A toy brand that sells online wants a solar-powered wooden robot kit. A child of eight or over builds it with an adult, puts it in the sun and watches it roll straight ahead. It should teach how sunlight becomes motion, and read as a friendly robot in a thumbnail picture.

Buyers send kits back when a part arrives broken, when the robot won't move, or when it runs backwards. The kit must therefore travel well in a small parcel, and no wrong connection may be possible at home. The family owns a small screwdriver and scissors; there is no wet glue and no soldering. A child should be able to see and reach the wiring without taking the robot apart. It runs on smooth floors, tables and dry paving, in daylight only, with no battery.

The kit sells for about €25, so it should leave the factory, packed, for under €8. Processes and suppliers are open.

| Need | Target or limit |
|---|---|
| Yearly volume | 20,000 kits |
| Packed, inside the box | 200 × 150 × 40 mm at most |
| Built, at its largest in running use | 130 wide × 100 deep × 165 mm high at most |
| Mass built | 160 g at most |
| Electrical rating | 3 V, 0.3 W |
| Speed on the level, full sun | 0.2 to 0.6 m/s |
| Slope in full sun | 1 in 20 |
| Sun | runs on any heading with the sun 60° high |
| Ground clearance, anywhere | 3 mm at least |
| Finger push on anything that stands up | 3 N without breaking |
| Opening to the wiring, no tools | 55 × 35 mm at least |
| Safety | EN 71-1, age 8 and over |

**Design reasoning**

## What the sun and the slope ask for

At the 160 g limit, a slope of 1 in 20 takes 0.16 × 9.81 × 0.05 = 0.08 N. That is small. The harder demand is to run on any heading, because a panel that faces the sun on one leg of the trip faces away on the next.

A fixed leaning panel fails there, and a fixed level one gives only half its current with the sun 30° high. So the panels tilt by hand: level for any heading, upright for low sun. I take two stock epoxy panels of 57 × 56 mm, each 3 V and 0.12 A, in parallel. Laid level under a 60° sun they give 0.24 × sin 60° = 0.21 A. One alone would give 0.10 A, while the motor draws about 0.09 A at its rated load, which leaves little for haze. Side by side they are 115 mm wide.

## A box that travels flat

A ready-built body won't go into a 40 mm deep parcel. Flat plates will. Laser-cut 3 mm plywood needs no mould, and its outlines add up to about 370 cm², against the 600 cm² of two sheets of 200 × 150 mm. The thickest items are the motor on its gear plate, about 23 mm when the plate lies flat, and the axle's gear, just under 25 mm.

Without glue, the joints must grip by themselves. A solid tab would depend on an exact cut. Two slits instead part each tab into three fingers. On the sprung tabs the outer fingers are cut free for 5 mm past the root, and the tab is 0.2 mm longer than its slot, so each outer finger gives 0.1 mm. The plain tabs have short slits and only 0.05 mm of grip. Slots are 3.2 mm wide to take a thick sheet.

The walls stand 66 mm apart. Face, rear plate, roof and a cross plate tie them together.

## Two wheels and a tail

Two driven wheels on one axle run straight with no steering. The axle lies 16.5 mm behind the front of the face, and most of the weight falls behind it, so a third support is needed. A skid carrying some 0.5 N would drag with about 0.12 N, over a third of the rated thrust. A 16 mm plywood roller on a pin, 41.5 mm behind the axle, costs almost nothing. Its tail is the lowest fixed point, 4 mm over the floor.

The wheels are 51 mm across, which puts the body 10.5 mm up and level.

## Gearing a fast motor into a short body

A 300-size 3 V motor gives about 0.5 mN m at 2,800 rpm. One stage of 10 to 48 teeth would leave 583 rpm, or 1.6 m/s, far too fast. Two stages, 10:40 and 10:48, give 19.2 to 1:

- Speed: 2,800 / 19.2 = 146 rpm, × 160 mm = 0.39 m/s. Unloaded, at 3,500 rpm, it is 0.49 m/s.
- Torque: 0.5 × 19.2 × 0.8 = 7.7 mN m at the axle, or 0.30 N at the floor. The slope needs 2 mN m.
- Stalled on 0.24 A: 1.6 × 19.2 × 0.8 = 24.6 mN m.

The 40-tooth wheel comes first. With the 48 on the idler, its tip radius of 12.4 mm would cut into the axle 12.5 mm away.

Laid in a straight line, the train would put the motor's back at y = 56 mm, beyond the rear plate at 50. So the idler goes up and back at 45°, and the motor down and back. The can then clears the floor by 1.1 mm and the rear plate by 2 mm.

Two alike plywood gear plates, 9.6 mm apart, carry the motor, gears, axle and roller. Their round holes are drilled in one jig, which holds the centre distances. The idler has 0.15 mm of slack toward the motor, since its nylon wheel swells in damp air, and 0.05 mm toward the axle. Axle gear and spacer, the idler, and the roller with its two spacers each fill the gap but for 0.6 mm, so no running gap depends on how far a part is pressed.

## Where the €8 decides

The axle is plain 2 mm stainless wire running in 2.15 mm holes in the plywood, with no bushes. The wall holes are 2.5 mm, so that four holes don't bind it. All gears are stock toy gears. A moulded wheel hub would need its own tool; a stock 46-tooth gear with two screw holes serves as the flange instead.

Gear and hubs have a 1.95 mm bore. The wire is gauged to between 1.974 and 2.000 mm, so the fit is 0.024 to 0.05 mm tight. The stalled motor can put at most 1.6 × 19.2 = 31 mN m on it. I estimate that the loosest fit, warm and relaxed, still holds 38 mN m. That takes the bore as exactly 1.95 mm; 0.005 mm more would let it slip, so the gears' bores must be gauged too before release.

The idler and roller pins are headed steel with a knurl that bites into the left gear plate.

## Panels that stay where they are put

Each panel sits on a bought friction hinge of 10 mN m, held by foam tape. A level panel weighs on it with about 0.0135 kg × 9.81 × 27 mm = 3.6 mN m, so it stays. A push of about 0.2 N at the top edge moves it.

Forward, it stops on an antenna 42° from its normal lean. Backward, it goes 71°, just past level, until the hinge shuts.

The antennas are part of the robot's look, and they also lock the roof: each foot stands on it, screwed to a lug of the face. A 3 N push on a panel's edge reaches the antenna's top as 3 × 55 / 46.5 = 3.5 N. The worst section is the lug at its screw hole: 147 N mm / 10.2 mm³ = 14 MPa, where plywood bears about 30.

## Wiring that can't be reversed

Panels, switch and motor form one loop. The panels' four leads end in one keyed plug and the switch's two in another, and the motor comes with both sockets. Either plug works in either socket. All soldering and crimping is done before packing.

The gear plates are alike, so nothing in their shape would stop a family from building the drive mirrored, with the motor on the left; the robot would then run backwards. So the factory screws the motor to its gear plate, with thread lock on the screws, and presses on the pinion. The can is 12.3 mm long, too long for the 9.6 mm gap, so that plate fits only on the right.

The sockets are taped to the cross plate behind a hinged rear door. The panels' leads enter through a slot in the roof, open to the back so that they slide in with their plug on. A cable tie under the roof takes a pull before the plug does. The rocker switch breaks the only supply.

## Building and opening it

The pins go into one gear plate, then the geared axle, idler and roller. The second plate, which comes with motor and pinion mounted, closes over them. Floor, cross plate and sockets follow, then both walls with the door between them, the rear plate and the face. The wheels are pressed on against a table until they stop on the axle's ends. The roof is fitted out on the bench, plugged in and laid on, and the antennas are screwed up last. Two screws release the roof again.

## Check against the brief

- **Packed size:** to be tested with a drawn sheet layout; the areas and thicknesses above allow it. Whether the kit travels unbroken isn't shown; the packed box needs a drop test.
- **Built size:** met. 115 wide, 88 deep with the panels level, 148 mm high with them upright, within 130 × 100 × 165 mm.
- **Mass:** met, estimated at 130 g of 160 g.
- **Rating:** met. 3 V, and 0.09 A × 3 V = about 0.3 W.
- **Speed:** met, 0.39 to 0.49 m/s, between 0.2 and 0.6 m/s.
- **Slope:** met on torque, 7.7 mN m for the 2 needed; the grip of bare plywood wheels is to be tested, as is straight running on floor, table and dry paving.
- **Any heading:** met on current, 0.21 A for the motor's 0.09 A; to be tested outdoors.
- **Clearance:** met, 4 mm at the tail where 3 mm is asked.
- **Finger push:** met for the wood, 14 MPa of about 30. The antenna screw's hold at about 39 N and the panels' tape are to be tested.
- **Opening:** met, 66 × 41 mm with the door held level, over the 55 × 35 mm needed.
- **Tools and wiring:** met. The family drives six cross-recess screws, trims one tie and pushes in two keyed plugs. The factory drives the motor screws, with thread lock on them.
- **EN 71-1:** to be tested.
- **Cost:** not costed. Mould-free plywood, stock gears and the bushless axle serve it, but quotes for 20,000 packed kits a year must show under €8 before release.

Trade-offs I accept: the hubs need an estimated 100 to 200 N to press on, which is an adult's job. The door has no catch.

Still open: a hard pull or a fall can peel a panel's tape, so it needs hinges with larger leaves, since the pads already reach past these. The idler's drop of oil isn't in the model yet.

design.py (build123d, millimetres) builds the pieces and their assembly, and ends with product, the parts list, where each made piece names the folder of its shop programs. Its other words: bodies: what moves as one, the first standing still; joins: how the copies of a body hold; joints: a tree, each at 0 in the pose drawn; holds_by: the pair that keeps a setting, or hand, or load; flexible: thin and springy; stops: copies that meet at the end of a range; couples: gears, screws, belts and cables; rolls: how it runs on the floor; cables: drawn only; order: each copy with the way it comes from, and how far; show: about six seconds of the product at work; along: threaded on before the wire is fixed; in_place: wound, tied or threaded where it sits; yearly: how many are made in a year; spec: the ratings, loads, sizes and flows of such a product; drives: what moves each axis; tolerances: datums, sizes and fits that matter, by piece. Part 1 of 2:

FILE: design.py
"""Solar robot kit: a tab-and-slot plywood box that two solar panels and a geared motor roll along the floor."""

import math

from build123d import *


# The robot runs toward -y, and its left is +x. Sizes named _Y run back from the front of the face;
# sizes named _H run up from the lower edge of the body.

# Plywood, tabs and slots
T = 3
TAB = 10
FACE_TAB = 9.5
SLOT_PLAY = 0.2  # room for a thick sheet
SLOT_W = T + SLOT_PLAY
SLIT = 0.25  # two slits part a tab into three fingers
SLIT_ROOT = 1.5  # how far they run on past the root of a plain tab
GRIP = 0.05  # a plain tab is this much longer than its slot
SPRUNG_ROOT = 5  # a sprung tab's outer fingers are cut free on both sides, this far past its root
SPRUNG_GRIP = 0.2  # each of them gives half of this, at a strain of 0.8%
TAB_LEAD = (0.3, 0.9)  # lead-in: across, along
TAB_LAND = 0.4  # a finger bears only here, behind its lead-in
TAB_NECK = 0.05  # and stands this far clear of the slot at its root
PLAY = 0.25  # beside pieces that turn or only lie near
CORNER = 3
SMALL_CORNER = 2
SCORE_W = 0.3
SCORE_DEPTH = 0.3

# Body
BODY_W = 78
BODY_H = 77
INSIDE_W = 66
REAR_Y = 50  # rear edge of the walls
WALL_X = (INSIDE_W + T) / 2  # middle of a wall
FACE_TAB_H = (14, 62.5)
REAR_TAB_H = 16.5
REAR_PLATE_H = 28.5
TOP_TAB_Y = 34.5
ROOF_EAVE = 3
CROSS_Y = 31.5  # front of the cross plate
CROSS_H = 47.5
CROSS_TALL = 20
LEAD_SLOT = 3  # in the roof, open to the back, so that the panels' leads slide in with their plug on
LEAD_SLOT_Y = 29  # its round end

# Face
EYE_D = 8.7
EYE_PITCH = 26.3
EYE_H = 55.5
SMILE_BAND = 2.2  # the width of the arc that the laser cuts
FRAME = (INSIDE_W, 65)
RADIO = (60, 38)
RADIO_PANEL = (53.5, 31.5)
RADIO_H = 28
DIVIDER_X = 11
GRILLE_X = -8
GRILLE_COUNT = (6, 5)
GRILLE_PITCH = (5.4, 5.3)
GRILLE_D = 3.2
TRACK = (2.1, 26)
KNOB = (5.2, 2.1)
SLIDERS = ((15.7, 32.5), (22, 22.4))  # x of the track, height of its knob

# Antennas
LUG_X = 20.6
LUG_W = 9
LUG_RISE = 7.3  # over the roof
LUG_SCREW_RISE = 3.8
ANTENNA_D = 18.5
ANTENNA_RISE = 36.6  # to the middle of its head

# Rear door
PIVOT_Y = REAR_Y + T / 2
PIVOT_H = 71
PIVOT_W = 2.6
PIVOT_HOLE = 4.4
EAR_R = 4.3
DOOR_GAP = 0.7
DOOR_CORNER = 2.5
DOOR_SWING = 152  # until it meets the roof

# Washer-head tapping screws
SCREW_D = 2
SCREW_PITCH = 0.7
SCREW_WASHER = (5.2, 0.5)  # across, high
SCREW_DOME = (4.1, 1.3)
SCREW_CROSS = (2.6, 0.6, 1.2)  # long, wide, deep
SCREW_CLEAR = 2.2
SCREW_PILOT = 1.5
ANTENNA_SCREW_L = 6
HUB_SCREW_L = 4

# Axle and wheels
SHAFT = 2  # axle, pins and motor shaft alike
AXLE_L = 105
AXLE_Y = 16.5
AXLE_H = 15
AXLE_BEARING = 2.15  # in the gear plates
AXLE_HOLE = 2.5  # the walls only back the axle up, so that four holes don't bind it
AXLE_LEAD = 0.3
AXLE_UNDER = 0.026  # the most that it may be under size, which drawn wire of grade h9 keeps
WHEEL_D = 51
WHEEL_RINGS = (42.5, 10.5)
SPOKES = 6
WHEEL_TURN = {1: 19, -1: 40}  # how the screws of each wheel stand
BASE = WHEEL_D / 2 - AXLE_H  # from the floor to the lower edge of the body
ROOF_TOP = BASE + BODY_H + T

# Stock toy gears of module 0.5 for a 2 mm shaft
MODULE = 0.5
PRESSURE_ANGLE = 20
SHIFT = 0.25  # out on the pinions, in on the wheels
THINNING = 0.03  # off each tooth
PRESS_BORE = 1.95  # the stock bore that is pressed on a plain 2 mm shaft
RUN_BORE = 2.1
BORE_LEAD = 0.5
DRAFT = 1
RIM = 1.4  # under the roots of the teeth
RIM_DRAFT = 10
WEB_FILLET = 0.35
BOSS_D = 6
GEAR_FACE = 2
GEAR_WEB = 1.2
GEAR_L = 6  # over the boss
HUB_TEETH = 46
HUB_SCREW_R = 6

# Stock nylon spacer, M2 x 3
SPACER_D = 4
SPACER_BORE = 2.2
SPACER_L = 3
SPACER_EDGE = 0.2

# Gear train: two spur stages, 19.2 to 1
MESH_SLACK = 0.05  # on the centre distance from axle to idler
MOTOR_SLACK = 0.15  # from idler to motor: the load pushes the idler that way on its pin, and its nylon wheel swells in damp air
PINION_TEETH = 10
IDLER_TEETH = 40
AXLE_TEETH = 48
PINION_L = 4.5
IDLER_BOSS = (5, 0.5)  # thrust boss: across, long
IDLER_L = 8.5  # from the back of its wheel to the end of its pinion
END_PLAY = 0.6  # of the axle, the idler and the tail roller: each fills the gap between the gear plates but for this
GEAR_GAP = GEAR_L + SPACER_L + END_PLAY
STACK_X = (GEAR_GAP - END_PLAY) / 2  # where the idler and the axle's spacer end
TRAIN_ANGLE = 45  # the idler lies up and back from the axle, the motor down and back from the idler
FIRST_STAGE = IDLER_TEETH / PINION_TEETH
SECOND_STAGE = AXLE_TEETH / PINION_TEETH
IDLER_AT = Vector(AXLE_Y, AXLE_H) + Vector(MODULE * (AXLE_TEETH + PINION_TEETH) / 2 + MESH_SLACK, 0).rotate(Axis.Z, TRAIN_ANGLE)
MOTOR_AT = IDLER_AT + Vector(MODULE * (IDLER_TEETH + PINION_TEETH) / 2 + MOTOR_SLACK, 0).rotate(Axis.Z, -TRAIN_ANGLE)
PLATE_X = (GEAR_GAP + T) / 2  # middle of a gear plate

# Gear plates, floor and tail
PLATE_FRONT = (9, 22)  # y of the front edge, and its height
PLATE_TOP = (19, 55)  # front corner of the arm that reaches the cross plate
PLATE_BACK_H = 27
FLOOR_TAB_Y = (18, 35)
FLOOR_WINDOW = (5, 12)  # under the axle gear
PIN_L = GEAR_GAP + 2 * T
PIN_HEAD = (3.6, 0.8)  # across, high
PIN_HOLE = 1.95
PIN_LEAD = 0.2
ROLLER_D = 16
ROLLER_HOLE = 2.25
ROLLER_AT = Vector(58, ROLLER_D / 2 - BASE)
TAIL_ROOT = Vector(47, T)
TAIL_W = 8
TAIL_NOTCH_W = PIN_L + 1
TAIL_NOTCH_H = 6.5

# Motor, RF-300 size
MOTOR_D = 24.4
MOTOR_L = 12.3
MOTOR_CAP = 2.5
MOTOR_EDGE = 0.9
MOTOR_BOSS = (6, 1.2)  # across, high
MOTOR_BOSS_HOLE = 6.1
MOTOR_SHAFT_L = 8
MOTOR_BUSH_DEPTH = 2.2
MOTOR_SCREW_R = 8.5
MOTOR_THREAD = 2
MOTOR_PITCH = 0.4
MOTOR_THREAD_DEPTH = 3  # the most that its data sheet lets a screw enter
MOTOR_SCREW_HOLE = 2.3
MOTOR_SCREW_L = 5
MOTOR_SCREW_WASHER = 6  # wide, so that the head doesn't sink into the wood
MOTOR_TAG = (0.4, 2.4, 2.5)
MOTOR_TAG_R = 8
MOTOR_X = -GEAR_GAP / 2 - T  # its front

# Snap-in rocker switch, 21 x 15
SWITCH_Y = 13
SWITCH_H = 44.5
SWITCH_BEZEL = (21, 15, 1.5)
SWITCH_WINDOW = (19.8, 12.9)  # the standard's, for a wall of 2 to 3
SWITCH_BODY = (18.8, 12.7, 12.5)
SWITCH_BARB = 0.5
SWITCH_CLIP = (5.5, 9)  # wide, long
SWITCH_TAG = (0.8, 4.8, 8)
SWITCH_TAG_X = (0, 7)
ROCKER_R = 7.2
ROCKER_W = 9.3
ROCKER_PIVOT = 0.8  # over the wall
ROCKER_PIN = 1.2
ROCKER_TIP = 3.4  # over the pivot
ROCKER_DIP = 1.5
ROCKER_TILT = 20

# Solar panels. _V runs up from a panel's lower edge.
PANEL = (57, 56, 2.8)
PANEL_EDGE = 2
PANEL_GAP = 1
PANEL_X = (PANEL[0] + PANEL_GAP) / 2
LEAN = 26  # from upright
CELLS = 6
CELL = (7.9, 40, 0.3)
CELL_PITCH = 8.7
FINGERS = 5
FINGER = (0.15, 0.1)  # wide, deep
FINGER_PITCH = 1.55
BUS = (52, 1.3)
BUS_V = 6.8
SOLDER_PAD = (4, 0.1)  # across, deep
SOLDER_PAD_X = 20  # plus on the right and minus on the left, seen from the front
SOLDER_PAD_V = 28

# Each panel tilts on a small friction hinge, which pads of black foam tape hold to the roof and to the panel's back
TAPE = (12, 16, 1.5)
HINGE_X = 15
HINGE_Y = 24
HINGE_W = 10
LEAF = (10, 0.5)  # from the pin, thick
LEAF_HOLE = (1.6, 5, 6.5)  # across, apart, from the pin
KNUCKLE_R = 1.1
KNUCKLE_W = 2  # the middle one
KNUCKLE_GAP = 0.1
HINGE_PIN = 1.2
HINGE_GRIP = 0.02  # the pin spreads the middle knuckle by this much
KNUCKLE_SEAM = 0.1  # where its curl ends
HINGE_Z = ROOF_TOP + TAPE[2] + KNUCKLE_R
ROOF_TAPE_Y = HINGE_Y - KNUCKLE_R + TAPE[1] / 2
PANEL_BACK = KNUCKLE_R + TAPE[2]  # from the pin
PANEL_DROP = 1  # of its lower edge, past the pin
ANTENNA_TOP = Vector(HINGE_Y - 2 * T, ROOF_TOP + ANTENNA_RISE + ANTENNA_D / 2 - HINGE_Z)  # forward and up from the pin
TILT_FORWARD = LEAN + math.degrees(math.atan2(ANTENNA_TOP.X, ANTENNA_TOP.Y) - math.asin((PANEL_BACK + PANEL[2]) / ANTENNA_TOP.length))  # until it meets its antenna
TILT_BACK = 90 - LEAN + 2 * math.degrees(math.atan2(KNUCKLE_R - LEAF[1], LEAF[0]))  # until the hinge is shut, just past level

# Keyed two-pole plugs and in-line sockets, JST XH size
POLE_PITCH = 2.5
PLUG = (5.7, 4.1, 7.5)  # wide, thick, long
PLUG_FLANGE = (7.3, 1)  # wide, long
PLUG_KEY = (2.5, 0.6)  # wide, high
PLUG_BARB = (0.3, 1.5, 2)  # high, long, from the nose to its back
PLUG_PLAY = 0.05
PLUG_DEPTH = 5.5  # in its socket
SOCKET = (7.5, 5.8, 14)
SOCKET_X = 16
CONTACT = (1.8, 2, 5.5)  # a crimped contact
CONTACT_PIN = (0.64, 3.5)  # square, long
LEAD_D = 0.9  # 28 AWG in PVC

# Cable tie, 2.5 x 100, round the four leads of the panels
TIE_BUNDLE = 2.4
TIE_STRAP = (2.5, 1)  # wide, thick
TIE_HEAD = (5, 3.6, 4.7)  # along the strap, outward, across

UP = (Align.CENTER, Align.MIN)
ON = (Align.CENTER, Align.CENTER, Align.MIN)
UNDER = (Align.CENTER, Align.CENTER, Align.MAX)


def slit_tab(x, y, way, length=TAB, sprung=True):
    """A three-fingered tab, rooted at x, y on the edge of the open sketch, that points at the angle way."""
    grip, root = (SPRUNG_GRIP, SPRUNG_ROOT) if sprung else (GRIP, SLIT_ROOT)
    half, neck, land = (length + grip) / 2, length / 2 - TAB_NECK, T - TAB_LEAD[1]
    flank = [(neck, 0), (half, land - TAB_LAND), (half, land), (half - TAB_LEAD[0], T)]
    with Locations(Location((x, y), way - 90)):
        Polygon(*flank, *[(-u, v) for u, v in reversed(flank)], align=None)
        with Locations((-length / 4, -root), (length / 4, -root)):
            Rectangle(SLIT, T + root, align=UP, mode=Mode.SUBTRACT)
        if sprung:
            with Locations((-neck - SLIT / 2, -root), (neck + SLIT / 2, -root)):
                Rectangle(SLIT, root, align=UP, mode=Mode.SUBTRACT)


def scored_box(size):
    Rectangle(size[0] + SCORE_W, size[1] + SCORE_W)
    Rectangle(size[0] - SCORE_W, size[1] - SCORE_W, mode=Mode.SUBTRACT)


def scored_ring(d):
    Circle((d + SCORE_W) / 2)
    Circle((d - SCORE_W) / 2, mode=Mode.SUBTRACT)


def face_grooves():
    """The frames, speaker grille and two sliders of the radio front."""
    with BuildSketch() as grooves:
        with Locations((0, BODY_H / 2)):
            scored_box(FRAME)
        with Locations((0, RADIO_H)):
            scored_box(RADIO)
            scored_box(RADIO_PANEL)
        with Locations((DIVIDER_X, RADIO_H)):
            Rectangle(SCORE_W, RADIO_PANEL[1])
        with Locations((GRILLE_X, RADIO_H)):
            with GridLocations(*GRILLE_PITCH, *GRILLE_COUNT):
                scored_ring(GRILLE_D)
        with Locations([(x, RADIO_H) for x, _ in SLIDERS]):
            scored_box(TRACK)
        with Locations(*SLIDERS):
            scored_box(KNOB)
    return grooves.sketch


def make_face_plate():
    with BuildPart() as face:
        with BuildSketch() as outline:
            Rectangle(BODY_W, BODY_H, align=UP)
            fillet(outline.vertices().group_by(Axis.Y)[0], CORNER)
            with Locations((-LUG_X, BODY_H), (LUG_X, BODY_H)):
                Rectangle(LUG_W, T + LUG_RISE, align=UP)
            fillet(outline.vertices().group_by(Axis.Y)[-1], SMALL_CORNER)
            with Locations([(x, BODY_H + T + LUG_SCREW_RISE) for x in (-LUG_X, LUG_X)]):
                Circle(SCREW_CLEAR / 2, mode=Mode.SUBTRACT)
            with Locations([(x, h) for x in (-WALL_X, WALL_X) for h in FACE_TAB_H]):
                Rectangle(SLOT_W, FACE_TAB, mode=Mode.SUBTRACT)
            with Locations((-EYE_PITCH / 2, EYE_H), (EYE_PITCH / 2, EYE_H)):
                Circle(EYE_D / 2, mode=Mode.SUBTRACT)
        extrude(amount=T)
        with BuildSketch():  # smile
            with Locations((0, EYE_H)):
                Circle(EYE_D / 2)
                Circle(EYE_D / 2 - SMILE_BAND, mode=Mode.SUBTRACT)
                Rectangle(2 * EYE_D, EYE_D, align=UP, mode=Mode.SUBTRACT)
        extrude(amount=T, mode=Mode.SUBTRACT)
        extrude(Plane.XY.offset(T) * face_grooves(), -SCORE_DEPTH, mode=Mode.SUBTRACT)
    return face.part


def make_right_wall():
    with BuildPart() as wall:
        with BuildSketch():
            with Locations((T, 0)):
                Rectangle(REAR_Y - T, BODY_H, align=Align.MIN)
            with Locations((PIVOT_Y, PIVOT_H)):
                Circle(EAR_R)
                Circle(PIVOT_HOLE / 2, mode=Mode.SUBTRACT)
            for h in FACE_TAB_H:
                slit_tab(T, h, 180, FACE_TAB)
            slit_tab(REAR_Y, REAR_TAB_H, 0, sprung=False)
            slit_tab(TOP_TAB_Y, BODY_H, 90, sprung=False)
            with Locations((CROSS_Y + T / 2, CROSS_H)):
                Rectangle(SLOT_W, TAB, mode=Mode.SUBTRACT)
            with Locations((AXLE_Y, AXLE_H)):
                Circle(AXLE_HOLE / 2, mode=Mode.SUBTRACT)
        extrude(amount=T)
    return wall.part


def make_left_wall():
    with BuildPart() as wall:
        add(make_right_wall())
        with BuildSketch():
            with Locations((SWITCH_Y, SWITCH_H)):
                Rectangle(*SWITCH_WINDOW, rotation=90)
        extrude(amount=T, mode=Mode.SUBTRACT)
    return wall.part


def roof_grooves():
    # They show where the hinges' pads are stuck
    with BuildSketch() as grooves:
        with Locations((-HINGE_X, ROOF_TAPE_Y), (HINGE_X, ROOF_TAPE_Y)):
            scored_box((TAPE[0] + SCORE_W, TAPE[1] + SCORE_W))
    return grooves.sketch


def make_roof():
    with BuildPart() as roof:
        with BuildSketch():
            with Locations((0, -ROOF_EAVE)):
                RectangleRounded(BODY_W, ROOF_EAVE + REAR_Y + T, SMALL_CORNER, align=UP)
            with Locations((-LUG_X, T / 2), (LUG_X, T / 2)):
                Rectangle(LUG_W + SLOT_PLAY, SLOT_W, mode=Mode.SUBTRACT)
            with Locations((-WALL_X, TOP_TAB_Y), (WALL_X, TOP_TAB_Y)):
                Rectangle(SLOT_W, TAB, mode=Mode.SUBTRACT)
            SlotCenterPoint((0, REAR_Y + T), (0, LEAD_SLOT_Y), LEAD_SLOT, mode=Mode.SUBTRACT)
        extrude(amount=T)
        extrude(Plane.XY.offset(T) * roof_grooves(), -SCORE_DEPTH, mode=Mode.SUBTRACT)
    return roof.part


def make_antenna():
    """Its flat foot stands on the roof, which keeps it upright and locks the roof under the screw."""
    with BuildPart() as antenna:
        with BuildSketch():
            Rectangle(LUG_W, ANTENNA_RISE, align=UP)
            with Locations((0, ANTENNA_RISE)):
                Circle(ANTENNA_D / 2)
            with Locations((0, LUG_SCREW_RISE)):
                Circle(SCREW_PILOT / 2, mode=Mode.SUBTRACT)
        extrude(amount=T)
    return antenna.part


def make_rear_plate():
    with BuildPart() as plate:
        with BuildSketch() as outline:
            Rectangle(BODY_W, REAR_PLATE_H, align=UP)
            fillet(outline.vertices().group_by(Axis.Y)[0], CORNER)
            with Locations([(x, REAR_TAB_H) for x in (-WALL_X, -PLATE_X, PLATE_X, WALL_X)]):
                Rectangle(SLOT_W, TAB, mode=Mode.SUBTRACT)
            Rectangle(TAIL_NOTCH_W, TAIL_NOTCH_H, align=UP, mode=Mode.SUBTRACT)  # for the tail
        extrude(amount=T)
    return plate.part


def make_rear_door():
    """A flap that hangs by two square pivots at its origin; its wings lie on the rear edges of the walls."""
    foot = REAR_PLATE_H + DOOR_GAP - PIVOT_H
    with BuildPart() as door:
        with BuildSketch() as outline:
            with Locations((0, foot)):
                Rectangle(BODY_W, -foot - EAR_R - DOOR_GAP, align=UP)
                fillet(outline.vertices().group_by(Axis.Y)[-1], DOOR_CORNER)
            Rectangle(INSIDE_W - 2 * PLAY, 2 * (EAR_R + DOOR_GAP))
            Rectangle(INSIDE_W + 2 * T, PIVOT_W)
        extrude(amount=T)
    return door.part


def make_cross_plate():
    # It ties the walls together, and holds the gear plates and the sockets
    with BuildPart() as plate:
        with BuildSketch():
            Rectangle(INSIDE_W, CROSS_TALL)
            slit_tab(INSIDE_W / 2, 0, 0)
            slit_tab(-INSIDE_W / 2, 0, 180)
            with Locations((-PLATE_X, 0), (PLATE_X, 0)):
                Rectangle(SLOT_W, TAB, mode=Mode.SUBTRACT)
        extrude(amount=T)
    return plate.part


def make_gear_plate():
    # Two alike carry the motor, the idler, the axle and the tail roller
    with BuildPart() as plate:
        with BuildSketch() as outline:
            Polygon((PLATE_FRONT[0], T), (REAR_Y, T), (REAR_Y, PLATE_BACK_H), (CROSS_Y, CROSS_H - CROSS_TALL / 2 - T), (CROSS_Y, PLATE_TOP[1]), PLATE_TOP, PLATE_FRONT, align=None)
            fillet([v for v in outline.vertices() if v.X < CROSS_Y - T and v.Y > T], CORNER)
            SlotCenterPoint((TAIL_ROOT + ROLLER_AT) / 2, ROLLER_AT, TAIL_W)
            slit_tab(FLOOR_TAB_Y[0], T, -90)
            slit_tab(FLOOR_TAB_Y[1], T, -90, sprung=False)  # long slits would cut into the motor's seat
            slit_tab(REAR_Y, REAR_TAB_H, 0)
            slit_tab(CROSS_Y, CROSS_H, 0)
            with Locations((AXLE_Y, AXLE_H)):
                Circle(AXLE_BEARING / 2, mode=Mode.SUBTRACT)
            with Locations(IDLER_AT, ROLLER_AT):
                Circle(PIN_HOLE / 2, mode=Mode.SUBTRACT)
            with Locations(MOTOR_AT):  # the RF-300's boss and its two M2 screws
                Circle(MOTOR_BOSS_HOLE / 2, mode=Mode.SUBTRACT)
                with PolarLocations(MOTOR_SCREW_R, 2, TRAIN_ANGLE):
                    Circle(MOTOR_SCREW_HOLE / 2, mode=Mode.SUBTRACT)
        extrude(amount=T)
    return plate.part


def make_floor():
    # It hangs on the tabs of the gear plates; the axle gear dips into its window
    with BuildPart() as floor:
        with BuildSketch():
            with Locations((0, T + PLAY)):
                Rectangle(INSIDE_W - 2 * PLAY, REAR_Y - T - 2 * PLAY, align=UP)
            with Locations([(x, y) for x in (-PLATE_X, PLATE_X) for y in FLOOR_TAB_Y]):
                Rectangle(SLOT_W, TAB, mode=Mode.SUBTRACT)
            with Locations((0, AXLE_Y)):
                Rectangle(*FLOOR_WINDOW, mode=Mode.SUBTRACT)
            with Locations((0, TAIL_ROOT.X - TAIL_W / 2 - 2 * PLAY)):
                Rectangle(TAIL_NOTCH_W, TAIL_W, align=UP, mode=Mode.SUBTRACT)
        extrude(amount=T)
    return floor.part


def wheel_grooves():
    """Rim, hub and spokes."""
    outer, inner = WHEEL_RINGS
    with BuildSketch() as grooves:
        scored_ring(outer)
        scored_ring(inner)
        with PolarLocations((outer + inner) / 4, SPOKES, 180 / SPOKES):
            Rectangle((outer - inner) / 2, SCORE_W)
    return grooves.sketch


def make_wheel():
    with BuildPart() as wheel:
        with BuildSketch():
            Circle(WHEEL_D / 2)
            with PolarLocations(HUB_SCREW_R, 2):
                Circle(SCREW_PILOT / 2, mode=Mode.SUBTRACT)
        extrude(amount=T)
        extrude(Plane.XY.offset(T) * wheel_grooves(), -SCORE_DEPTH, mode=Mode.SUBTRACT)
    return wheel.part


def make_tail_roller():
    # The third point that the robot stands on
    with BuildPart() as roller:
        with BuildSketch():
            Circle(ROLLER_D / 2)
            Circle(ROLLER_HOLE / 2, mode=Mode.SUBTRACT)
        extrude(amount=T)
    return roller.part


def make_axle():
    """Plain hard-drawn wire. Its gear and a spacer locate it between the gear plates; the wheels stop on its ends."""
    with BuildPart() as axle:
        Cylinder(SHAFT / 2, AXLE_L)
        chamfer(axle.edges().filter_by(GeomType.CIRCLE), AXLE_LEAD)
    return axle.part


def root_radius(teeth, shift):
    return MODULE * (teeth / 2 - 1.25 + shift)


def gear_outline(teeth, shift):
    """Involute spur teeth with round roots, the first on +x."""
    pressure = math.radians(PRESSURE_ANGLE)
    base = MODULE * teeth / 2 * math.cos(pressure)
    root, tip = root_radius(teeth, shift), MODULE * (teeth / 2 + 1 + shift)
    half = (math.pi / 2 + 2 * shift * math.tan(pressure) - THINNING / MODULE) / teeth + math.tan(pressure) - pressure
    foot = root + MODULE / 4
    start = max(foot, base)

    def flank(radius, tooth, side):
        roll = math.acos(min(base / radius, 1))
        angle = 2 * math.pi * tooth / teeth + side * (half - math.tan(roll) + roll)
        return radius * math.cos(angle), radius * math.sin(angle)

    with BuildSketch() as outline:
        with BuildLine():
            for tooth in range(teeth):
                for side in (-1, 1):
                    if foot < start:
                        Line(flank(foot, tooth, side), flank(start, tooth, side))
                    ThreePointArc([flank(r, tooth, side) for r in (start, (start + tip) / 2, tip)])
                Line(flank(tip, tooth, -1), flank(tip, tooth, 1))
                ThreePointArc(flank(foot, tooth, 1), flank(root, tooth + 0.5, 0), flank(foot, tooth + 1, -1))
        make_face()
    return outline.sketch


def webbed_wheel(teeth):
    """A gear wheel with a flat back on z = 0, cored out inside its rim."""
    with BuildPart() as wheel:
        extrude(gear_outline(teeth, -SHIFT), GEAR_FACE)
        with BuildSketch(Plane.XY.offset(GEAR_FACE)):
            Circle(root_radius(teeth, -SHIFT) - RIM)
        extrude(amount=GEAR_WEB - GEAR_FACE, taper=RIM_DRAFT, mode=Mode.SUBTRACT)
    return wheel.part


def web_corners(part, web):
    return part.edges().filter_by(GeomType.CIRCLE).filter_by_position(Axis.Z, web - 0.01, web + 0.01).filter_by(lambda edge: edge.is_closed)


def boss(start, end, d=BOSS_D):
    with BuildPart() as stub:
        with BuildSketch(Plane.XY.offset(start)):
            Circle(d / 2)
        extrude(amount=end - start, taper=DRAFT)
    return stub.part


def bore(d, start, end):
    """The room of a bore along z, with a lead-in at each mouth."""
    r, mouth = d / 2, d / 2 + BORE_LEAD
    with BuildPart() as room:
        with BuildSketch(Plane.XZ):
            Polygon((0, start), (mouth, start), (r, start + BORE_LEAD), (r, end - BORE_LEAD), (mouth, end), (0, end), align=None)
        revolve(axis=Axis.Z)
    return room.part


def bossed_gear(teeth):
    with BuildPart() as gear:
        add(webbed_wheel(teeth))
        add(boss(GEAR_WEB, GEAR_L))
        fillet(web_corners(gear, GEAR_WEB), WEB_FILLET)
        add(bore(PRESS_BORE, 0, GEAR_L), mode=Mode.SUBTRACT)
    return gear.part


def make_wheel_hub():
    """A stock gear that serves as a flange: nothing meshes with its teeth."""
    with BuildPart() as hub:
        add(bossed_gear(HUB_TEETH))
        with PolarLocations(HUB_SCREW_R, 2):
            Hole(SCREW_CLEAR / 2)
    return hub.part


def make_axle_gear():
    """The maker presses it to the middle of the axle. How far it is pushed sets no running gap, only how evenly the wheels stand off."""
    return bossed_gear(AXLE_TEETH)


def make_compound_gear():
    with BuildPart() as gear:
        add(webbed_wheel(IDLER_TEETH))
        extrude(gear_outline(PINION_TEETH, SHIFT), IDLER_L)
        add(boss(0, -IDLER_BOSS[1], IDLER_BOSS[0]))
        fillet(web_corners(gear, GEAR_WEB), WEB_FILLET)
        add(bore(RUN_BORE, -IDLER_BOSS[1], IDLER_L), mode=Mode.SUBTRACT)
    return gear.part


def make_pinion():
    """It is pushed on against a flat face, which stops it flush with the end of the motor's shaft."""
    with BuildPart() as pinion:
        extrude(gear_outline(PINION_TEETH, SHIFT), PINION_L)
        add(bore(PRESS_BORE, 0, PINION_L), mode=Mode.SUBTRACT)
    return pinion.part


def make_spacer():
    # They run loose: one behind the axle gear, and one on each side of the tail roller
    with BuildPart() as spacer:
        Cylinder(SPACER_D / 2, SPACER_L, align=ON)
        chamfer(spacer.edges().filter_by(GeomType.CIRCLE), SPACER_EDGE)
        Hole(SPACER_BORE / 2)
    return spacer.part


def make_knurled_pin():
    # The idler and the tail roller each turn on one; the knurl under its head bites into the left gear plate
    with BuildPart() as pin:
        Cylinder(SHAFT / 2, PIN_L, align=UNDER)
        chamfer(pin.edges().sort_by(Axis.Z)[0], PIN_LEAD)
        Cylinder(PIN_HEAD[0] / 2, PIN_HEAD[1], align=ON)
        fillet(pin.edges().sort_by(Axis.Z)[-1], PIN_LEAD)
        fillet(pin.edges().filter_by_position(Axis.Z, 0, 0).sort_by(SortBy.RADIUS)[0], PIN_LEAD)
    return pin.part


def cross_recess(top):
    long, wide, deep = SCREW_CROSS
    with BuildPart() as recess:
        with BuildSketch(Plane.XY.offset(top)):
            Rectangle(long, wide, rotation=45)
            Rectangle(long, wide, rotation=-45)
        extrude(amount=-deep)
        with Locations((0, 0, top)):
            Cone(wide / 2, long / 2, deep, align=UNDER, mode=Mode.INTERSECT)
    return recess.part


def washer_head_screw(d, length, pitch, washer=SCREW_WASHER[0]):
    with BuildPart() as screw:
        Cylinder(d / 2, length, align=UNDER)
        chamfer(screw.edges().sort_by(Axis.Z)[0], pitch / 2)
        Cylinder(washer / 2, SCREW_WASHER[1], align=ON)
        with Locations((0, 0, SCREW_WASHER[1])):
            Cylinder(SCREW_DOME[0] / 2, SCREW_DOME[1], align=ON)
        fillet(screw.edges().sort_by(Axis.Z)[-1], 0.8 * SCREW_DOME[1])
        add(cross_recess(SCREW_WASHER[1] + SCREW_DOME[1]), mode=Mode.SUBTRACT)
    return screw.part


def make_antenna_screw():
    return washer_head_screw(SCREW_D, ANTENNA_SCREW_L, SCREW_PITCH)


def make_hub_screw():
    return washer_head_screw(SCREW_D, HUB_SCREW_L, SCREW_PITCH)


def make_motor_screw():
    return washer_head_screw(MOTOR_THREAD, MOTOR_SCREW_L, MOTOR_PITCH, MOTOR_SCREW_WASHER)


def make_motor():
    with BuildPart() as motor:
        Cylinder(MOTOR_D / 2, MOTOR_L - MOTOR_CAP, align=UNDER)
        fillet(motor.edges().sort_by(Axis.Z)[-1], MOTOR_EDGE)
        Cylinder(MOTOR_BOSS[0] / 2, MOTOR_BOSS[1], align=ON)
        with Locations((0, 0, MOTOR_CAP - MOTOR_L)):
            Cylinder(MOTOR_D / 2 - 0.5, MOTOR_CAP, align=UNDER)  # end cap
        with Locations((0, 0, -MOTOR_L)):
            Cylinder(MOTOR_BOSS[0] / 2, MOTOR_BOSS[1], align=UNDER)  # rear bearing
            with PolarLocations(MOTOR_TAG_R, 2):
                Box(*MOTOR_TAG, align=UNDER)
        Cylinder(SHAFT / 2 + 0.02, 2 * MOTOR_BUSH_DEPTH, mode=Mode.SUBTRACT)
        with PolarLocations(MOTOR_SCREW_R, 2):
            Cylinder(MOTOR_THREAD / 2, MOTOR_THREAD_DEPTH, align=UNDER, mode=Mode.SUBTRACT)
    return motor.part


def make_motor_shaft():
    inside = MOTOR_BUSH_DEPTH - 0.1
    with BuildPart() as shaft:
        with Locations((0, 0, -inside)):
            Cylinder(SHAFT / 2, inside + MOTOR_SHAFT_L, align=ON)
        chamfer(shaft.edges().sort_by(Axis.Z)[-1], PIN_LEAD)
    return shaft.part


def make_switch_housing():
    end, edge = SWITCH_BODY[0] / 2, SWITCH_WINDOW[0] / 2
    with BuildPart() as housing:
        with BuildSketch():
            RectangleRounded(*SWITCH_BEZEL[:2], 1)
        extrude(amount=SWITCH_BEZEL[2])
        chamfer(housing.faces().sort_by(Axis.Z)[-1].edges(), 0.5)
        Box(*SWITCH_BODY, align=UNDER)
        with BuildSketch(Plane.XZ):  # clips that spring out behind the wall
            Polygon((end, 0), (end, -SWITCH_CLIP[1]), (edge + SWITCH_BARB, -T - SWITCH_BARB), (edge, -T), align=None)
            mirror(about=Plane.YZ)
        extrude(amount=SWITCH_CLIP[0] / 2, both=True)
        with Locations((0, 0, ROCKER_PIVOT)):
            Box(2 * (ROCKER_R + PLAY), ROCKER_W + 2 * PLAY, 2 * ROCKER_R, mode=Mode.SUBTRACT)
            Cylinder(ROCKER_PIN / 2 + 0.05, SWITCH_BODY[1] - 1, rotation=(90, 0, 0), mode=Mode.SUBTRACT)
        with Locations([(x, 0, -SWITCH_BODY[2]) for x in SWITCH_TAG_X]):
            Box(*SWITCH_TAG, align=UNDER)
    return housing.part


def make_switch_rocker():
    """Level, with its pivot at the origin."""
    tip = math.sqrt(ROCKER_R**2 - ROCKER_TIP**2)
    with BuildPart() as rocker:
        with BuildSketch(Plane.XZ):
            with BuildLine():
                ThreePointArc((-tip, ROCKER_TIP), (0, ROCKER_TIP - ROCKER_DIP), (tip, ROCKER_TIP))
                ThreePointArc((tip, ROCKER_TIP), (ROCKER_R, 0), (tip, -ROCKER_TIP))
                Line((tip, -ROCKER_TIP), (-tip, -ROCKER_TIP))
                ThreePointArc((-tip, -ROCKER_TIP), (-ROCKER_R, 0), (-tip, ROCKER_TIP))
            make_face()
        extrude(amount=ROCKER_W / 2, both=True)
        Cylinder(ROCKER_PIN / 2, SWITCH_BODY[1] - 1.2, rotation=(90, 0, 0))
    return rocker.part


def cell_places():
    return [((k - (CELLS - 1) / 2) * CELL_PITCH, BUS_V + (BUS[1] + CELL[1]) / 2, PANEL[2]) for k in range(CELLS)]


def make_panel_conductors():
    """The fingers on the cells, the bus line just below them, and the two solder pads on the back."""
    with BuildPart() as conductors:
        with Locations(cell_places()):
            with GridLocations(FINGER_PITCH, 0, FINGERS, 1):
                Box(FINGER[0], CELL[1], FINGER[1], align=UNDER)
        with Locations((0, BUS_V, PANEL[2])):
            Box(*BUS, CELL[2], align=UNDER)
        with Locations((-SOLDER_PAD_X, SOLDER_PAD_V), (SOLDER_PAD_X, SOLDER_PAD_V)):
            Cylinder(SOLDER_PAD[0] / 2, SOLDER_PAD[1], align=ON)
    return conductors.part


def make_panel_cells():
    with BuildPart() as cells:
        with Locations(cell_places()):
            Box(*CELL, align=UNDER)
        add(make_panel_conductors(), mode=Mode.SUBTRACT)
    return cells.part


def make_solar_panel():
    """Black board under a pillow of epoxy; the origin is the middle of the back's lower edge."""
    # The cells and their conductors lie flush here, without the clear epoxy that covers them
    with BuildPart() as panel:
        Box(*PANEL, align=(Align.CENTER, Align.MIN, Align.MIN))
        fillet(panel.faces().sort_by(Axis.Z)[-1].edges(), PANEL_EDGE)
        with Locations(cell_places()):
            Box(*CELL, align=UNDER, mode=Mode.SUBTRACT)
        add(make_panel_conductors(), mode=Mode.SUBTRACT)
    return panel.part


def make_tape_pad():
    with BuildPart() as pad:
        Box(*TAPE, align=ON)
    return pad.part


def hinge_leaf(back, knuckles):
    """A leaf along y, with its back below (-1) or above (1) the pin on x, and knuckles given by their middle and width."""
    long, thick = LEAF
    hole, apart, out = LEAF_HOLE
    clear = KNUCKLE_R + KNUCKLE_GAP
    with BuildPart() as leaf:
        with BuildSketch(Plane.XY.offset(back * KNUCKLE_R)) as outline:
            with Locations((0, clear)):
                Rectangle(HINGE_W, long - clear, align=UP)
            fillet(outline.vertices().group_by(Axis.Y)[-1], 1)
            for x, wide in knuckles:
                with Locations((x, 0)):
                    Rectangle(wide, clear, align=UP)
            with Locations((-apart / 2, out), (apart / 2, out)):
                Circle(hole / 2, mode=Mode.SUBTRACT)
        extrude(amount=-back * thick)
        for x, wide in knuckles:
            with Locations((x, 0, 0)):
                Cylinder(KNUCKLE_R, wide, rotation=(0, 90, 0))
    return leaf.part


def make_roof_leaf():
    """The hinge's fixed leaf, with the two outer knuckles and the pin."""
    wide = (HINGE_W - KNUCKLE_W) / 2 - KNUCKLE_GAP
    with BuildPart() as leaf:
        add(hinge_leaf(-1, [(side * (HINGE_W - wide) / 2, wide) for side in (-1, 1)]))
        Cylinder(HINGE_PIN / 2, HINGE_W, rotation=(0, 90, 0))
    return leaf.part


def make_panel_leaf():
    """The moving leaf. Its knuckle is an open curl that springs on the pin, and holds the panel where it is left."""
    with BuildPart() as leaf:
        add(hinge_leaf(1, [(0, KNUCKLE_W)]))
        Cylinder((HINGE_PIN - HINGE_GRIP) / 2, HINGE_W, rotation=(0, 90, 0), mode=Mode.SUBTRACT)
        with Locations((0, KNUCKLE_R / 2, KNUCKLE_R - LEAF[1] - KNUCKLE_SEAM)):
            Box(KNUCKLE_W, KNUCKLE_R, KNUCKLE_SEAM, align=UNDER, mode=Mode.SUBTRACT)
    return leaf.part


def make_plug():
    """Its nose lies on z = 0. The rib on its back is the key, and a barb on each side catches in the socket."""
    wide, thick, long = PLUG
    high, ramp, catch = PLUG_BARB
    edge = wide / 2 + PLUG_PLAY + high
    with BuildPart() as plug:
        Box(*PLUG, align=ON)
        chamfer(plug.faces().sort_by(Axis.Z)[0].edges(), high)
        with Locations((0, 0, long)):
            Box(PLUG_FLANGE[0], thick, PLUG_FLANGE[1], align=UNDER)
        with Locations((0, (thick + PLUG_KEY[1]) / 2, high)):
            Box(*PLUG_KEY, long - high, align=ON)
        with BuildSketch(Plane.XZ):
            Polygon((wide / 2, catch - ramp), (edge, catch - high), (wide / 2, catch), align=None)
            mirror(about=Plane.YZ)
        extrude(amount=PLUG_KEY[0] / 2, both=True)
        with GridLocations(POLE_PITCH, 0, 2, 1):
            Box(*CONTACT[:2], long, align=ON, mode=Mode.SUBTRACT)
    return plug.part


def make_plug_contacts():
    with BuildPart() as contacts:
        with GridLocations(POLE_PITCH, 0, 2, 1):
            Box(*CONTACT, align=ON)
            Box(CONTACT_PIN[0], *CONTACT_PIN, align=ON, mode=Mode.SUBTRACT)
    return contacts.part


def make_socket():
    """The floor of its mouth lies on z = 0."""
    _, ramp, catch = PLUG_BARB
    with BuildPart() as socket:
        with Locations((0, 0, PLUG_DEPTH)):
            Box(*SOCKET, align=UNDER)
        Box(PLUG[0] + 2 * PLUG_PLAY, PLUG[1] + 2 * PLUG_PLAY, PLUG_DEPTH, align=ON, mode=Mode.SUBTRACT)
        chamfer(socket.faces().sort_by(Axis.Z)[-1].inner_wires()[0].edges(), PLUG_BARB[0])
        with Locations((0, SOCKET[1] / 2, 0)):  # keyway
            Box(PLUG_KEY[0] + 2 * PLUG_PLAY, SOCKET[1], PLUG_DEPTH, align=ON, mode=Mode.SUBTRACT)
        with Locations((0, 0, catch - ramp)):  # windows for the barbs
            Box(SOCKET[0], PLUG_KEY[0] + 2 * PLUG_PLAY, ramp, align=ON, mode=Mode.SUBTRACT)
        with GridLocations(POLE_PITCH, 0, 2, 1):
            Box(*CONTACT[:2], SOCKET[2], align=UNDER, mode=Mode.SUBTRACT)
    return socket.part


def make_socket_pins():
    with BuildPart() as pins:
        with GridLocations(POLE_PITCH, 0, 2, 1):
            Box(*CONTACT, align=UNDER)
            Box(CONTACT_PIN[0], *CONTACT_PIN, align=ON)
    return pins.part


def make_cable_tie():
    """Its head lies under the roof, so that a pull on the leads outside doesn't reach the plug."""
    r, (wide, thick) = TIE_BUNDLE / 2, TIE_STRAP
    with BuildPart() as tie:
        with Locations((-r - thick / 2, -r - TIE_HEAD[1] / 2)):
            Box(*TIE_HEAD)
            fillet(tie.edges().filter_by(Axis.Y), thick)
            Box(2 * thick, TIE_HEAD[1], wide + 0.6, mode=Mode.SUBTRACT)  # the slot of the ratchet
            Box(thick, TIE_HEAD[1], wide)  # the tail, cut flush
        with BuildSketch():
            Circle(r + thick)
            Rectangle(r + thick, r + thick, align=Align.MAX)
            Circle(r, mode=Mode.SUBTRACT)
            Rectangle(r, r, align=Align.MAX, mode=Mode.SUBTRACT)
        extrude(amount=wide / 2, both=True)
    return tie.part


def across(x, at=(0, 0), turn=0, side=1):
    """The place of a piece whose z runs across the robot, toward side; at is a y and a height on the body."""
    y, h = tuple(at)[:2]
    return Plane((x, y, BASE + h), Vector(0, 1, 0).rotate(Axis.X, turn), (side, 0, 0)).location


def upright(x, y, h):
    """The place of a piece whose z points forward."""
    return Location((x, y, BASE + h), (90, 0, 0))


def sloped(x, v, out):
    """The place of a piece on the panels' slope, up from the hinges' pins and out in front of them."""
    return Location((0, HINGE_Y, HINGE_Z), (90 - LEAN, 0, 0)) * Location((x, v, out))


SIDES = (1, -1)  # left, right
AXLE_AT = (AXLE_Y, AXLE_H)
SWITCH_PLACE = Location((INSIDE_W / 2 + T, SWITCH_Y, BASE + SWITCH_H), (0, 90, 0))
MOTOR_PLACE = across(MOTOR_X, MOTOR_AT, TRAIN_ANGLE)
SOCKET_Y = CROSS_Y + T + TAPE[2] + SOCKET[1] / 2
SOCKET_Z = BASE + CROSS_H + SOCKET[2] / 2 - PLUG_DEPTH
SOCKET_PLACES = [Location((side * SOCKET_X, SOCKET_Y, SOCKET_Z)) for side in SIDES]
TIE_PLACE = Location((0, LEAD_SLOT_Y, ROOF_TOP - T - TIE_HEAD[2] / 2))
HUB_PLACES = [across(side * AXLE_L / 2, AXLE_AT, WHEEL_TURN[side], -side) for side in SIDES]
PANEL_PLACES = [sloped(side * PANEL_X, -PANEL_DROP, PANEL_BACK) for side in SIDES]


def spot(place, *at):
    return list((place * Location(at)).position)


def on_axis(at):
    return list(across(0, at).position)


def lead(colour, *way):
    """A lead through points, each with its direction, and with its body if that isn't the robot's own."""
    return {"d": LEAD_D, "finish": f"{colour} plastic", "through": [[on[0] if on else "body", list(at), list(to)] for at, to, *on in way]}


def made(name, material, finish):
    return {name: {"folder": name.lower().replace(" ", "_"), "material": material, "finish": finish}}


def stock_gear(name, material, grams):
    return {"bought": f"plastic toy {name}", "material": material, "finish": "white plastic", "grams": grams}


def self_tapping(length):
    return {"bought": f"washer-head tapping screw PWB {SCREW_D}x{length}, cross recess, blunt end", "material": "steel", "finish": "zinc steel",
            "threads": [{"male": True, "d": SCREW_D, "pitch": -SCREW_PITCH, "from": [0, 0, 0], "to": [0, 0, -length]}]}


LEFT, RIGHT, BACK, FRONT, ABOVE, BELOW = (1, 0, 0), (-1, 0, 0), (0, 1, 0), (0, -1, 0), (0, 0, 1), (0, 0, -1)
PANEL_NORMAL = list(sloped(0, 0, 1).position - sloped(0, 0, 0).position)
PLYWOOD_PIECES = ("Face plate", "Left wall", "Right wall", "Roof", "Floor", "Rear plate", "Rear door", "Cross plate", "Antenna",
                  "Gear plate", "Wheel", "Tail roller")
PANEL_BODIES = {1: "left panel", -1: "right panel"}
MOTOR_SCREW = "Motor screw, thread lock"
MOTOR_NAME = "small brushed DC motor 300, 3 V, 3500 rpm"
SWITCH_NAME = "snap-in rocker switch 21 x 15, cut-out 19.8 x 12.9, 1-pole, 6 A"
PANEL_NAME = "small solar panel 3 V 0.36 W, 57 x 56 x 2.8, epoxy"
HINGE_NAME = "miniature friction hinge 10 x 20 x 0.5, nickel-plated steel, 0.01 N m"
PLUG_NAME = "keyed plug JST XH, 2 poles, 2.5 mm pitch, crimped, 3 A"
SOCKET_NAME = "in-line socket for JST XH, 2 poles, 2.5 mm pitch, crimped, 3 A"

# Leads
LEAD_BEND = 5
LEAD_PAIR = 0.5  # two that run side by side are each this far from their middle
LEAD_RUN_Z = SOCKET_Z + PLUG_DEPTH - SOCKET[2] - LEAD_BEND - 1  # under the sockets and over the gear plates
LEAD_ARCH_Z = SOCKET_Z + PLUG[2] + 2 * LEAD_BEND  # over the cross plate and the plugs
LEAD_LOOP_Y = 14  # the slack that lets the roof be held aside lies this far forward
LEAD_BOW = 4  # over the roof, and past the hinge's pad
TAG_X = INSIDE_W / 2 + T - SWITCH_BODY[2] - SWITCH_TAG[2] / 2
TAG_Y = SWITCH_Y + SWITCH_TAG[1] / 2
TAG_Z = [BASE + SWITCH_H - x for x in SWITCH_TAG_X]
MOTOR_MINUS, MOTOR_PLUS = [Vector(spot(MOTOR_PLACE, side * MOTOR_TAG_R, 0, -MOTOR_L - MOTOR_TAG[2])) for side in SIDES]


def pole_x(side, pole):
    """The plus (1) or minus (-1) pole of the switch's socket (side 1) or of the panels' (side -1)."""
    return side * SOCKET_X + pole * POLE_PITCH / 2


def into_plug(side, pole, row=0):
    x, y = pole_x(side, pole), SOCKET_Y + row * LEAD_PAIR
    return ((x, y, SOCKET_Z + PLUG[2] + LEAD_BEND), BELOW), ((x, y, SOCKET_Z + CONTACT[2]), BELOW)


def behind_panel(side, x, v, way, gap=LEAD_D / 2):
    """A point behind a panel, and a direction, that tilt with it."""
    at = sloped(x, v, PANEL_BACK - gap)
    return at.position, Vector(spot(at, *way)) - at.position, PANEL_BODIES[side]


def panel_lead(side, pole):
    """From its pad in a free bow, which lets the panel tilt, down through the roof and the tie, and by a loop into the plug."""
    x, y, z = side * LEAD_PAIR, pole * LEAD_PAIR, LEAD_ARCH_Z - side * LEAD_PAIR
    bow_x = side * LEAD_BEND + y
    way = [behind_panel(side, side * PANEL_X + pole * SOLDER_PAD_X, SOLDER_PAD_V - PANEL_DROP, (-side, 0 if pole == side else -2, 0))]
    if pole == side:  # the outer one crosses the panel over the hinge's pad
        way.append(behind_panel(side, side * HINGE_X, SOLDER_PAD_V - LEAD_BOW, (-side, -0.2, 0), 1))
    way += [behind_panel(side, bow_x, TAPE[1] + LEAD_BOW, (-side / 2, -1, -1), 2),
            ((2 * x, LEAD_SLOT_Y + LEAD_BEND + y, ROOF_TOP + LEAD_BOW - y), (-side / 4, -1, -0.3)),
            ((x, LEAD_SLOT_Y + y, ROOF_TOP - T / 2), BELOW),
            ((x, LEAD_SLOT_Y + y, TIE_PLACE.position.Z - TIE_STRAP[0] / 2), BELOW),
            ((x, LEAD_SLOT_Y - LEAD_BEND - 1, LEAD_ARCH_Z - y), FRONT),
            ((-SOCKET_X / 2, LEAD_LOOP_Y - x, LEAD_ARCH_Z - y), RIGHT),
            ((-SOCKET_X - x, LEAD_SLOT_Y - LEAD_BEND, LEAD_ARCH_Z - y), BACK),
            ((pole_x(-1, pole), SOCKET_Y - LEAD_BEND, z), BACK)]
    return lead("red" if pole > 0 else "black", *way, *into_plug(-1, pole, -side))


def switch_lead(pole, tag_z):
    """From a tag, up before the cross plate and over it into the plug."""
    x = pole_x(1, pole)
    return lead("red", ((TAG_X, TAG_Y, tag_z), BACK), ((x, CROSS_Y - LEAD_BEND, TAG_Z[0] + 2 * LEAD_BEND), ABOVE),
                ((x, SOCKET_Y - LEAD_BEND, LEAD_ARCH_Z), BACK), *into_plug(1, pole))


def out_of_socket(side, pole, way, row=0):
    """Down out of a pole, and round to one side."""
    x = pole_x(side, pole)
    return (((x, SOCKET_Y, SOCKET_Z - CONTACT[2]), BELOW), ((x, SOCKET_Y, LEAD_RUN_Z + LEAD_BEND), BELOW),
            ((x + way[0] * LEAD_BEND, SOCKET_Y + row * 2 * LEAD_D, LEAD_RUN_Z), way))


def backward(way):
    return [(at, [-v for v in to]) for at, to in reversed(way)]

def onto_motor(tag):
    """Down behind the motor's end cap, to one of its tags."""
    return ((tag.X - LEAD_BEND, tag.Y, tag.Z + LEAD_BEND), BELOW), (tag, LEFT)


if __name__ == "__main__":
    antenna, antenna_screw, gear_plate, motor_screw = make_antenna(), make_antenna_screw(), make_gear_plate(), make_motor_screw()
    wheel, hub, hub_screw, spacer, pin = make_wheel(), make_wheel_hub(), make_hub_screw(), make_spacer(), make_knurled_pin()
    panel, cells, conductors, tape = make_solar_panel(), make_panel_cells(), make_panel_conductors(), make_tape_pad()
    roof_leaf, panel_leaf = make_roof_leaf(), make_panel_leaf()
    plug, plug_contacts, socket, socket_pins = make_plug(), make_plug_contacts(), make_socket(), make_socket_pins()
    assembly = Compound(children=[
        upright(0, T, 0) * make_face_plate(),  # Face plate-1
        across(INSIDE_W / 2) * make_left_wall(),  # Left wall-1
        across(-INSIDE_W / 2 - T) * make_right_wall(),  # Right wall-1
        Location((0, 0, BASE + BODY_H)) * make_roof(),  # Roof-1
        Location((0, 0, BASE)) * make_floor(),  # Floor-1
        upright(0, REAR_Y + T, 0) * make_rear_plate(),  # Rear plate-1
        upright(0, REAR_Y + T, PIVOT_H) * make_rear_door(),  # Rear door-1
        upright(0, CROSS_Y + T, CROSS_H) * make_cross_plate(),  # Cross plate-1
        *[upright(side * LUG_X, 2 * T, BODY_H + T) * antenna for side in SIDES],  # Antenna
        *[upright(side * LUG_X, 0, BODY_H + T + LUG_SCREW_RISE) * antenna_screw for side in SIDES],  # Antenna screw
        *[across(side * PLATE_X - T / 2) * gear_plate for side in SIDES],  # Gear plate
        MOTOR_PLACE * make_motor(),  # Motor-1
        MOTOR_PLACE * make_motor_shaft(),  # Motor shaft-1
        *[MOTOR_PLACE * Location((side * MOTOR_SCREW_R, 0, T)) * motor_screw for side in SIDES],  # Motor screw, thread lock
        across(MOTOR_X + MOTOR_SHAFT_L - PINION_L, MOTOR_AT, 180 - TRAIN_ANGLE + 180 / PINION_TEETH) * make_pinion(),  # Pinion-1
        across(STACK_X - IDLER_L, IDLER_AT, 180 + TRAIN_ANGLE) * make_compound_gear(),  # Compound gear-1
        across(STACK_X - SPACER_L, AXLE_AT, TRAIN_ANGLE + 180 / AXLE_TEETH, -1) * make_axle_gear(),  # Axle gear-1
        *[across(PIN_L / 2, at) * pin for at in (IDLER_AT, ROLLER_AT)],  # Knurled pin
        across(-T / 2, ROLLER_AT) * make_tail_roller(),  # Tail roller-1
        across(0, AXLE_AT) * make_axle(),  # Axle-1
        across(STACK_X - SPACER_L, AXLE_AT) * spacer,  # Spacer-1
        *[across(side * (T / 2 + END_PLAY / 4), ROLLER_AT, 0, side) * spacer for side in SIDES],  # Spacer
        *[place * hub for place in HUB_PLACES],  # Wheel hub
        *[place * Location((side * HUB_SCREW_R, 0, GEAR_WEB)) * hub_screw for place in HUB_PLACES for side in SIDES],  # Hub screw
        *[across(side * AXLE_L / 2, AXLE_AT, WHEEL_TURN[side], side) * wheel for side in SIDES],  # Wheel
        SWITCH_PLACE * make_switch_housing(),  # Switch housing-1
        SWITCH_PLACE * Location((0, 0, ROCKER_PIVOT), (0, -ROCKER_TILT, 0)) * make_switch_rocker(),  # Switch rocker-1
        *[Location((side * HINGE_X, ROOF_TAPE_Y, ROOF_TOP)) * tape for side in SIDES],  # Tape pad
        *[sloped(side * HINGE_X, TAPE[1] / 2, KNUCKLE_R) * tape for side in SIDES],  # Tape pad
        *[upright(side * SOCKET_X, CROSS_Y + T + TAPE[2], CROSS_H) * tape for side in SIDES],  # Tape pad
        *[Location((side * HINGE_X, HINGE_Y, HINGE_Z)) * roof_leaf for side in SIDES],  # Roof leaf
        *[sloped(side * HINGE_X, 0, 0) * panel_leaf for side in SIDES],  # Panel leaf
        *[place * panel for place in PANEL_PLACES],  # Solar panel
        *[place * cells for place in PANEL_PLACES],  # Panel cells
        *[place * conductors for place in PANEL_PLACES],  # Panel conductors
        *[place * socket for place in SOCKET_PLACES],  # Socket
        *[place * socket_pins for place in SOCKET_PLACES],  # Socket pins
        *[place * plug for place in SOCKET_PLACES],  # Plug
        *[place * plug_contacts for place in SOCKET_PLACES],  # Plug contacts
        TIE_PLACE * make_cable_tie(),  # Cable tie-1
    ])

product = {
    "name": "Solar-powered wooden robot kit (toy)",
    "yearly": 20000,
    "pieces": {
        **{name: entry for piece in PLYWOOD_PIECES for name, entry in made(piece, "plywood", "plywood").items()},
        **made("Axle", "stainless steel 304", "stainless steel"),
        **made("Knurled pin", "cold-heading steel C10C", "nickel"),
        "Wheel hub": stock_gear(f"spur gear, module {MODULE}, {HUB_TEETH} teeth, two screw holes, bore {PRESS_BORE}, push fit on a 2 mm shaft", "acetal (POM)", 0.95),
        "Axle gear": stock_gear(f"spur gear, module {MODULE}, {AXLE_TEETH} teeth, bore {PRESS_BORE}, push fit on a 2 mm shaft", "acetal (POM)", 1.05),
        "Compound gear": stock_gear(f"compound gear, module {MODULE}, {IDLER_TEETH} and {PINION_TEETH} teeth, running fit on a 2 mm shaft", "pa6", 0.65),
        "Pinion": stock_gear(f"pinion, module {MODULE}, {PINION_TEETH} teeth, bore {PRESS_BORE}, push fit on a 2 mm shaft", "acetal (POM)", 0.11),
        "Spacer": {"bought": "round spacer M2 x 3, bore 2.2, outside 4, nylon", "material": "pa6", "finish": "natural white nylon", "grams": 0.03},
        MOTOR_SCREW: {"bought": f"washer-head machine screw PWM M{MOTOR_THREAD}x{MOTOR_SCREW_L}, head {MOTOR_SCREW_WASHER}, cross recess", "material": "steel", "finish": "zinc steel",
                      "threads": [{"male": True, "d": MOTOR_THREAD, "pitch": MOTOR_PITCH, "from": [0, 0, 0], "to": [0, 0, -MOTOR_SCREW_L]}]},
        "Antenna screw": self_tapping(ANTENNA_SCREW_L),
        "Hub screw": self_tapping(HUB_SCREW_L),
        "Motor": {"bought": MOTOR_NAME, "material": "steel", "finish": "zinc steel", "grams": 21.6,
                  "threads": [{"male": False, "d": MOTOR_THREAD, "pitch": MOTOR_PITCH, "from": [side * MOTOR_SCREW_R, 0, 0], "to": [side * MOTOR_SCREW_R, 0, -MOTOR_THREAD_DEPTH]} for side in SIDES]},
        "Motor shaft": {"bought": MOTOR_NAME, "material": "steel", "finish": "steel", "grams": 0.24},
        "Switch housing": {"bought": SWITCH_NAME, "material": "pa66", "finish": "black plastic", "grams": 2.8},
        "Switch rocker": {"bought": SWITCH_NAME, "material": "pa66", "finish": "#e0101c plastic", "grams": 0.9},
        "Solar panel": {"bought": PANEL_NAME, "material": "fibreglass and epoxy", "finish": "black plastic", "grams": 12},
        "Panel cells": {"bought": PANEL_NAME, "material": "silicon", "finish": "#232c52 plastic", "grams": 1.2},
        "Panel conductors": {"bought": PANEL_NAME, "material": "tinned copper", "finish": "tinned", "grams": 0.3},
        "Tape pad": {"bought": "double-sided foam tape pad 12 x 16 x 1.5", "material": "foam", "finish": "black foam", "grams": 0.04},
        "Roof leaf": {"bought": HINGE_NAME, "material": "steel", "finish": "nickel", "grams": 0.6},
        "Panel leaf": {"bought": HINGE_NAME, "material": "spring steel", "finish": "nickel", "grams": 0.4},
        "Socket": {"bought": SOCKET_NAME, "material": "pa66", "finish": "white plastic", "grams": 0.4},
        "Socket pins": {"bought": SOCKET_NAME, "material": "brass", "finish": "tinned", "grams": 0.12},
        "Plug": {"bought": PLUG_NAME, "material": "pa66", "finish": "white plastic", "grams": 0.15},
        "Plug contacts": {"bought": PLUG_NAME, "material": "phosphor bronze", "finish": "tinned", "grams": 0.1},
        "Cable tie": {"bought": "cable tie 2.5x100", "material": "pa66", "finish": "black plastic", "grams": 0.1, "flexible": True},
    },
    # The gear and the hubs hold only by their grip on the axle, so its wire is gauged.
    "tolerances": {"Axle": {"features": [{"at": [SHAFT / 2, 0, 0], "size": [-AXLE_UNDER, 0]}]}},
    "bodies": {
        "body": ["Face plate-1"],
        "wheels": ["Axle-1", "Axle gear-1", "Spacer-1", "Wheel hub-1", "Wheel hub-2", "Wheel-1", "Wheel-2", *[f"Hub screw-{n}" for n in range(1, 5)]],
        "idler gear": ["Compound gear-1"],
        "rotor": ["Motor shaft-1", "Pinion-1"],
        "roller": ["Tail roller-1"],
        "flap": ["Rear door-1"],
        "rocker": ["Switch rocker-1"],
        **{name: [f"Panel leaf-{n}", f"Tape pad-{n + 2}", f"Solar panel-{n}", f"Panel cells-{n}", f"Panel conductors-{n}"] for n, name in enumerate(PANEL_BODIES.values(), 1)},
    },
    "joins": [
        *[[wall, other, "press"] for wall in ("Left wall-1", "Right wall-1") for other in ("Face plate-1", "Rear plate-1", "Cross plate-1", "Roof-1")],
        # The pins are held by their knurls in the left gear plate, and are only snug in the right one
        *[[f"Gear plate-{n}", other, "press"] for n in (1, 2) for other in ("Floor-1", "Cross plate-1", "Rear plate-1", "Knurled pin-1", "Knurled pin-2")],
        *[["Axle-1", other, "press"] for other in ("Axle gear-1", "Wheel hub-1", "Wheel hub-2")],
        ["Motor shaft-1", "Pinion-1", "press"],
        ["Switch housing-1", "Left wall-1", "snap"],
        *[[f"Plug-{n}", f"Socket-{n}", "snap"] for n in (1, 2)],
        *[[f"Tape pad-{n}", other, "glue"] for n in (1, 2) for other in ("Roof-1", f"Roof leaf-{n}")],
        *[[f"Tape pad-{n + 2}", other, "glue"] for n in (1, 2) for other in (f"Panel leaf-{n}", f"Solar panel-{n}")],
        *[[f"Tape pad-{n + 4}", other, "glue"] for n in (1, 2) for other in ("Cross plate-1", f"Socket-{n}")],
    ],
    "joints": [
        {"name": "axle", "type": "hinge", "on": "body", "moves": "wheels", "at": on_axis(AXLE_AT), "axis": LEFT},
        {"name": "idler", "type": "hinge", "on": "body", "moves": "idler gear", "at": on_axis(IDLER_AT), "axis": LEFT},
        {"name": "motor", "type": "hinge", "on": "body", "moves": "rotor", "at": list(MOTOR_PLACE.position), "axis": LEFT},
        {"name": "tail roller", "type": "hinge", "on": "body", "moves": "roller", "at": on_axis(ROLLER_AT), "axis": LEFT},
        # The door has no catch: a hand holds it open, and its weight shuts it.
        {"name": "door", "type": "hinge", "on": "body", "moves": "flap", "at": on_axis((PIVOT_Y, PIVOT_H)), "axis": LEFT, "range": [0, DOOR_SWING], "holds_by": "hand"},
        # The bought switch's own toggle spring holds the rocker off or on.
        {"name": "switch", "type": "hinge", "on": "body", "moves": "rocker", "at": spot(SWITCH_PLACE, 0, 0, ROCKER_PIVOT), "axis": BACK, "range": [0, 2 * ROCKER_TILT],
         "holds_by": ["Switch housing-1", "Switch rocker-1"]},
        # Each panel is aimed by hand. Laid level it weighs on its hinge with 0.004 N m, and takes the sun on any heading.
        # A push only tilts it: forward onto its antenna, or back until the hinge shuts and the pads let it down on the roof's edge.
        *[{"name": f"{name} tilt", "type": "hinge", "on": "body", "moves": name, "at": [side * HINGE_X, HINGE_Y, HINGE_Z], "axis": RIGHT, "range": [-TILT_FORWARD, TILT_BACK],
           "holds_by": [f"Roof leaf-{n}", f"Panel leaf-{n}"]} for n, (side, name) in enumerate(PANEL_BODIES.items(), 1)],
    ],
    "stops": [
        {"joint": "door", "at": 0, "between": ["Rear door-1", "Left wall-1"]},
        {"joint": "door", "at": DOOR_SWING, "between": ["Rear door-1", "Roof-1"]},
        *[{"joint": f"{name} tilt", "at": at, "between": pair} for n, name in enumerate(PANEL_BODIES.values(), 1)
          for at, pair in ((-TILT_FORWARD, [f"Panel cells-{n}", f"Antenna-{n}"]), (TILT_BACK, [f"Panel leaf-{n}", f"Roof leaf-{n}"]))],
    ],
    # The motor drives the idler, and the idler the axle; the train is listed from the axle back
    "couples": [
        {"follows": "idler", "drive": "axle", "ratio": -SECOND_STAGE, "between": ["Compound gear-1", "Axle gear-1"]},
        {"follows": "motor", "drive": "idler", "ratio": -FIRST_STAGE, "between": ["Pinion-1", "Compound gear-1"]},
    ],
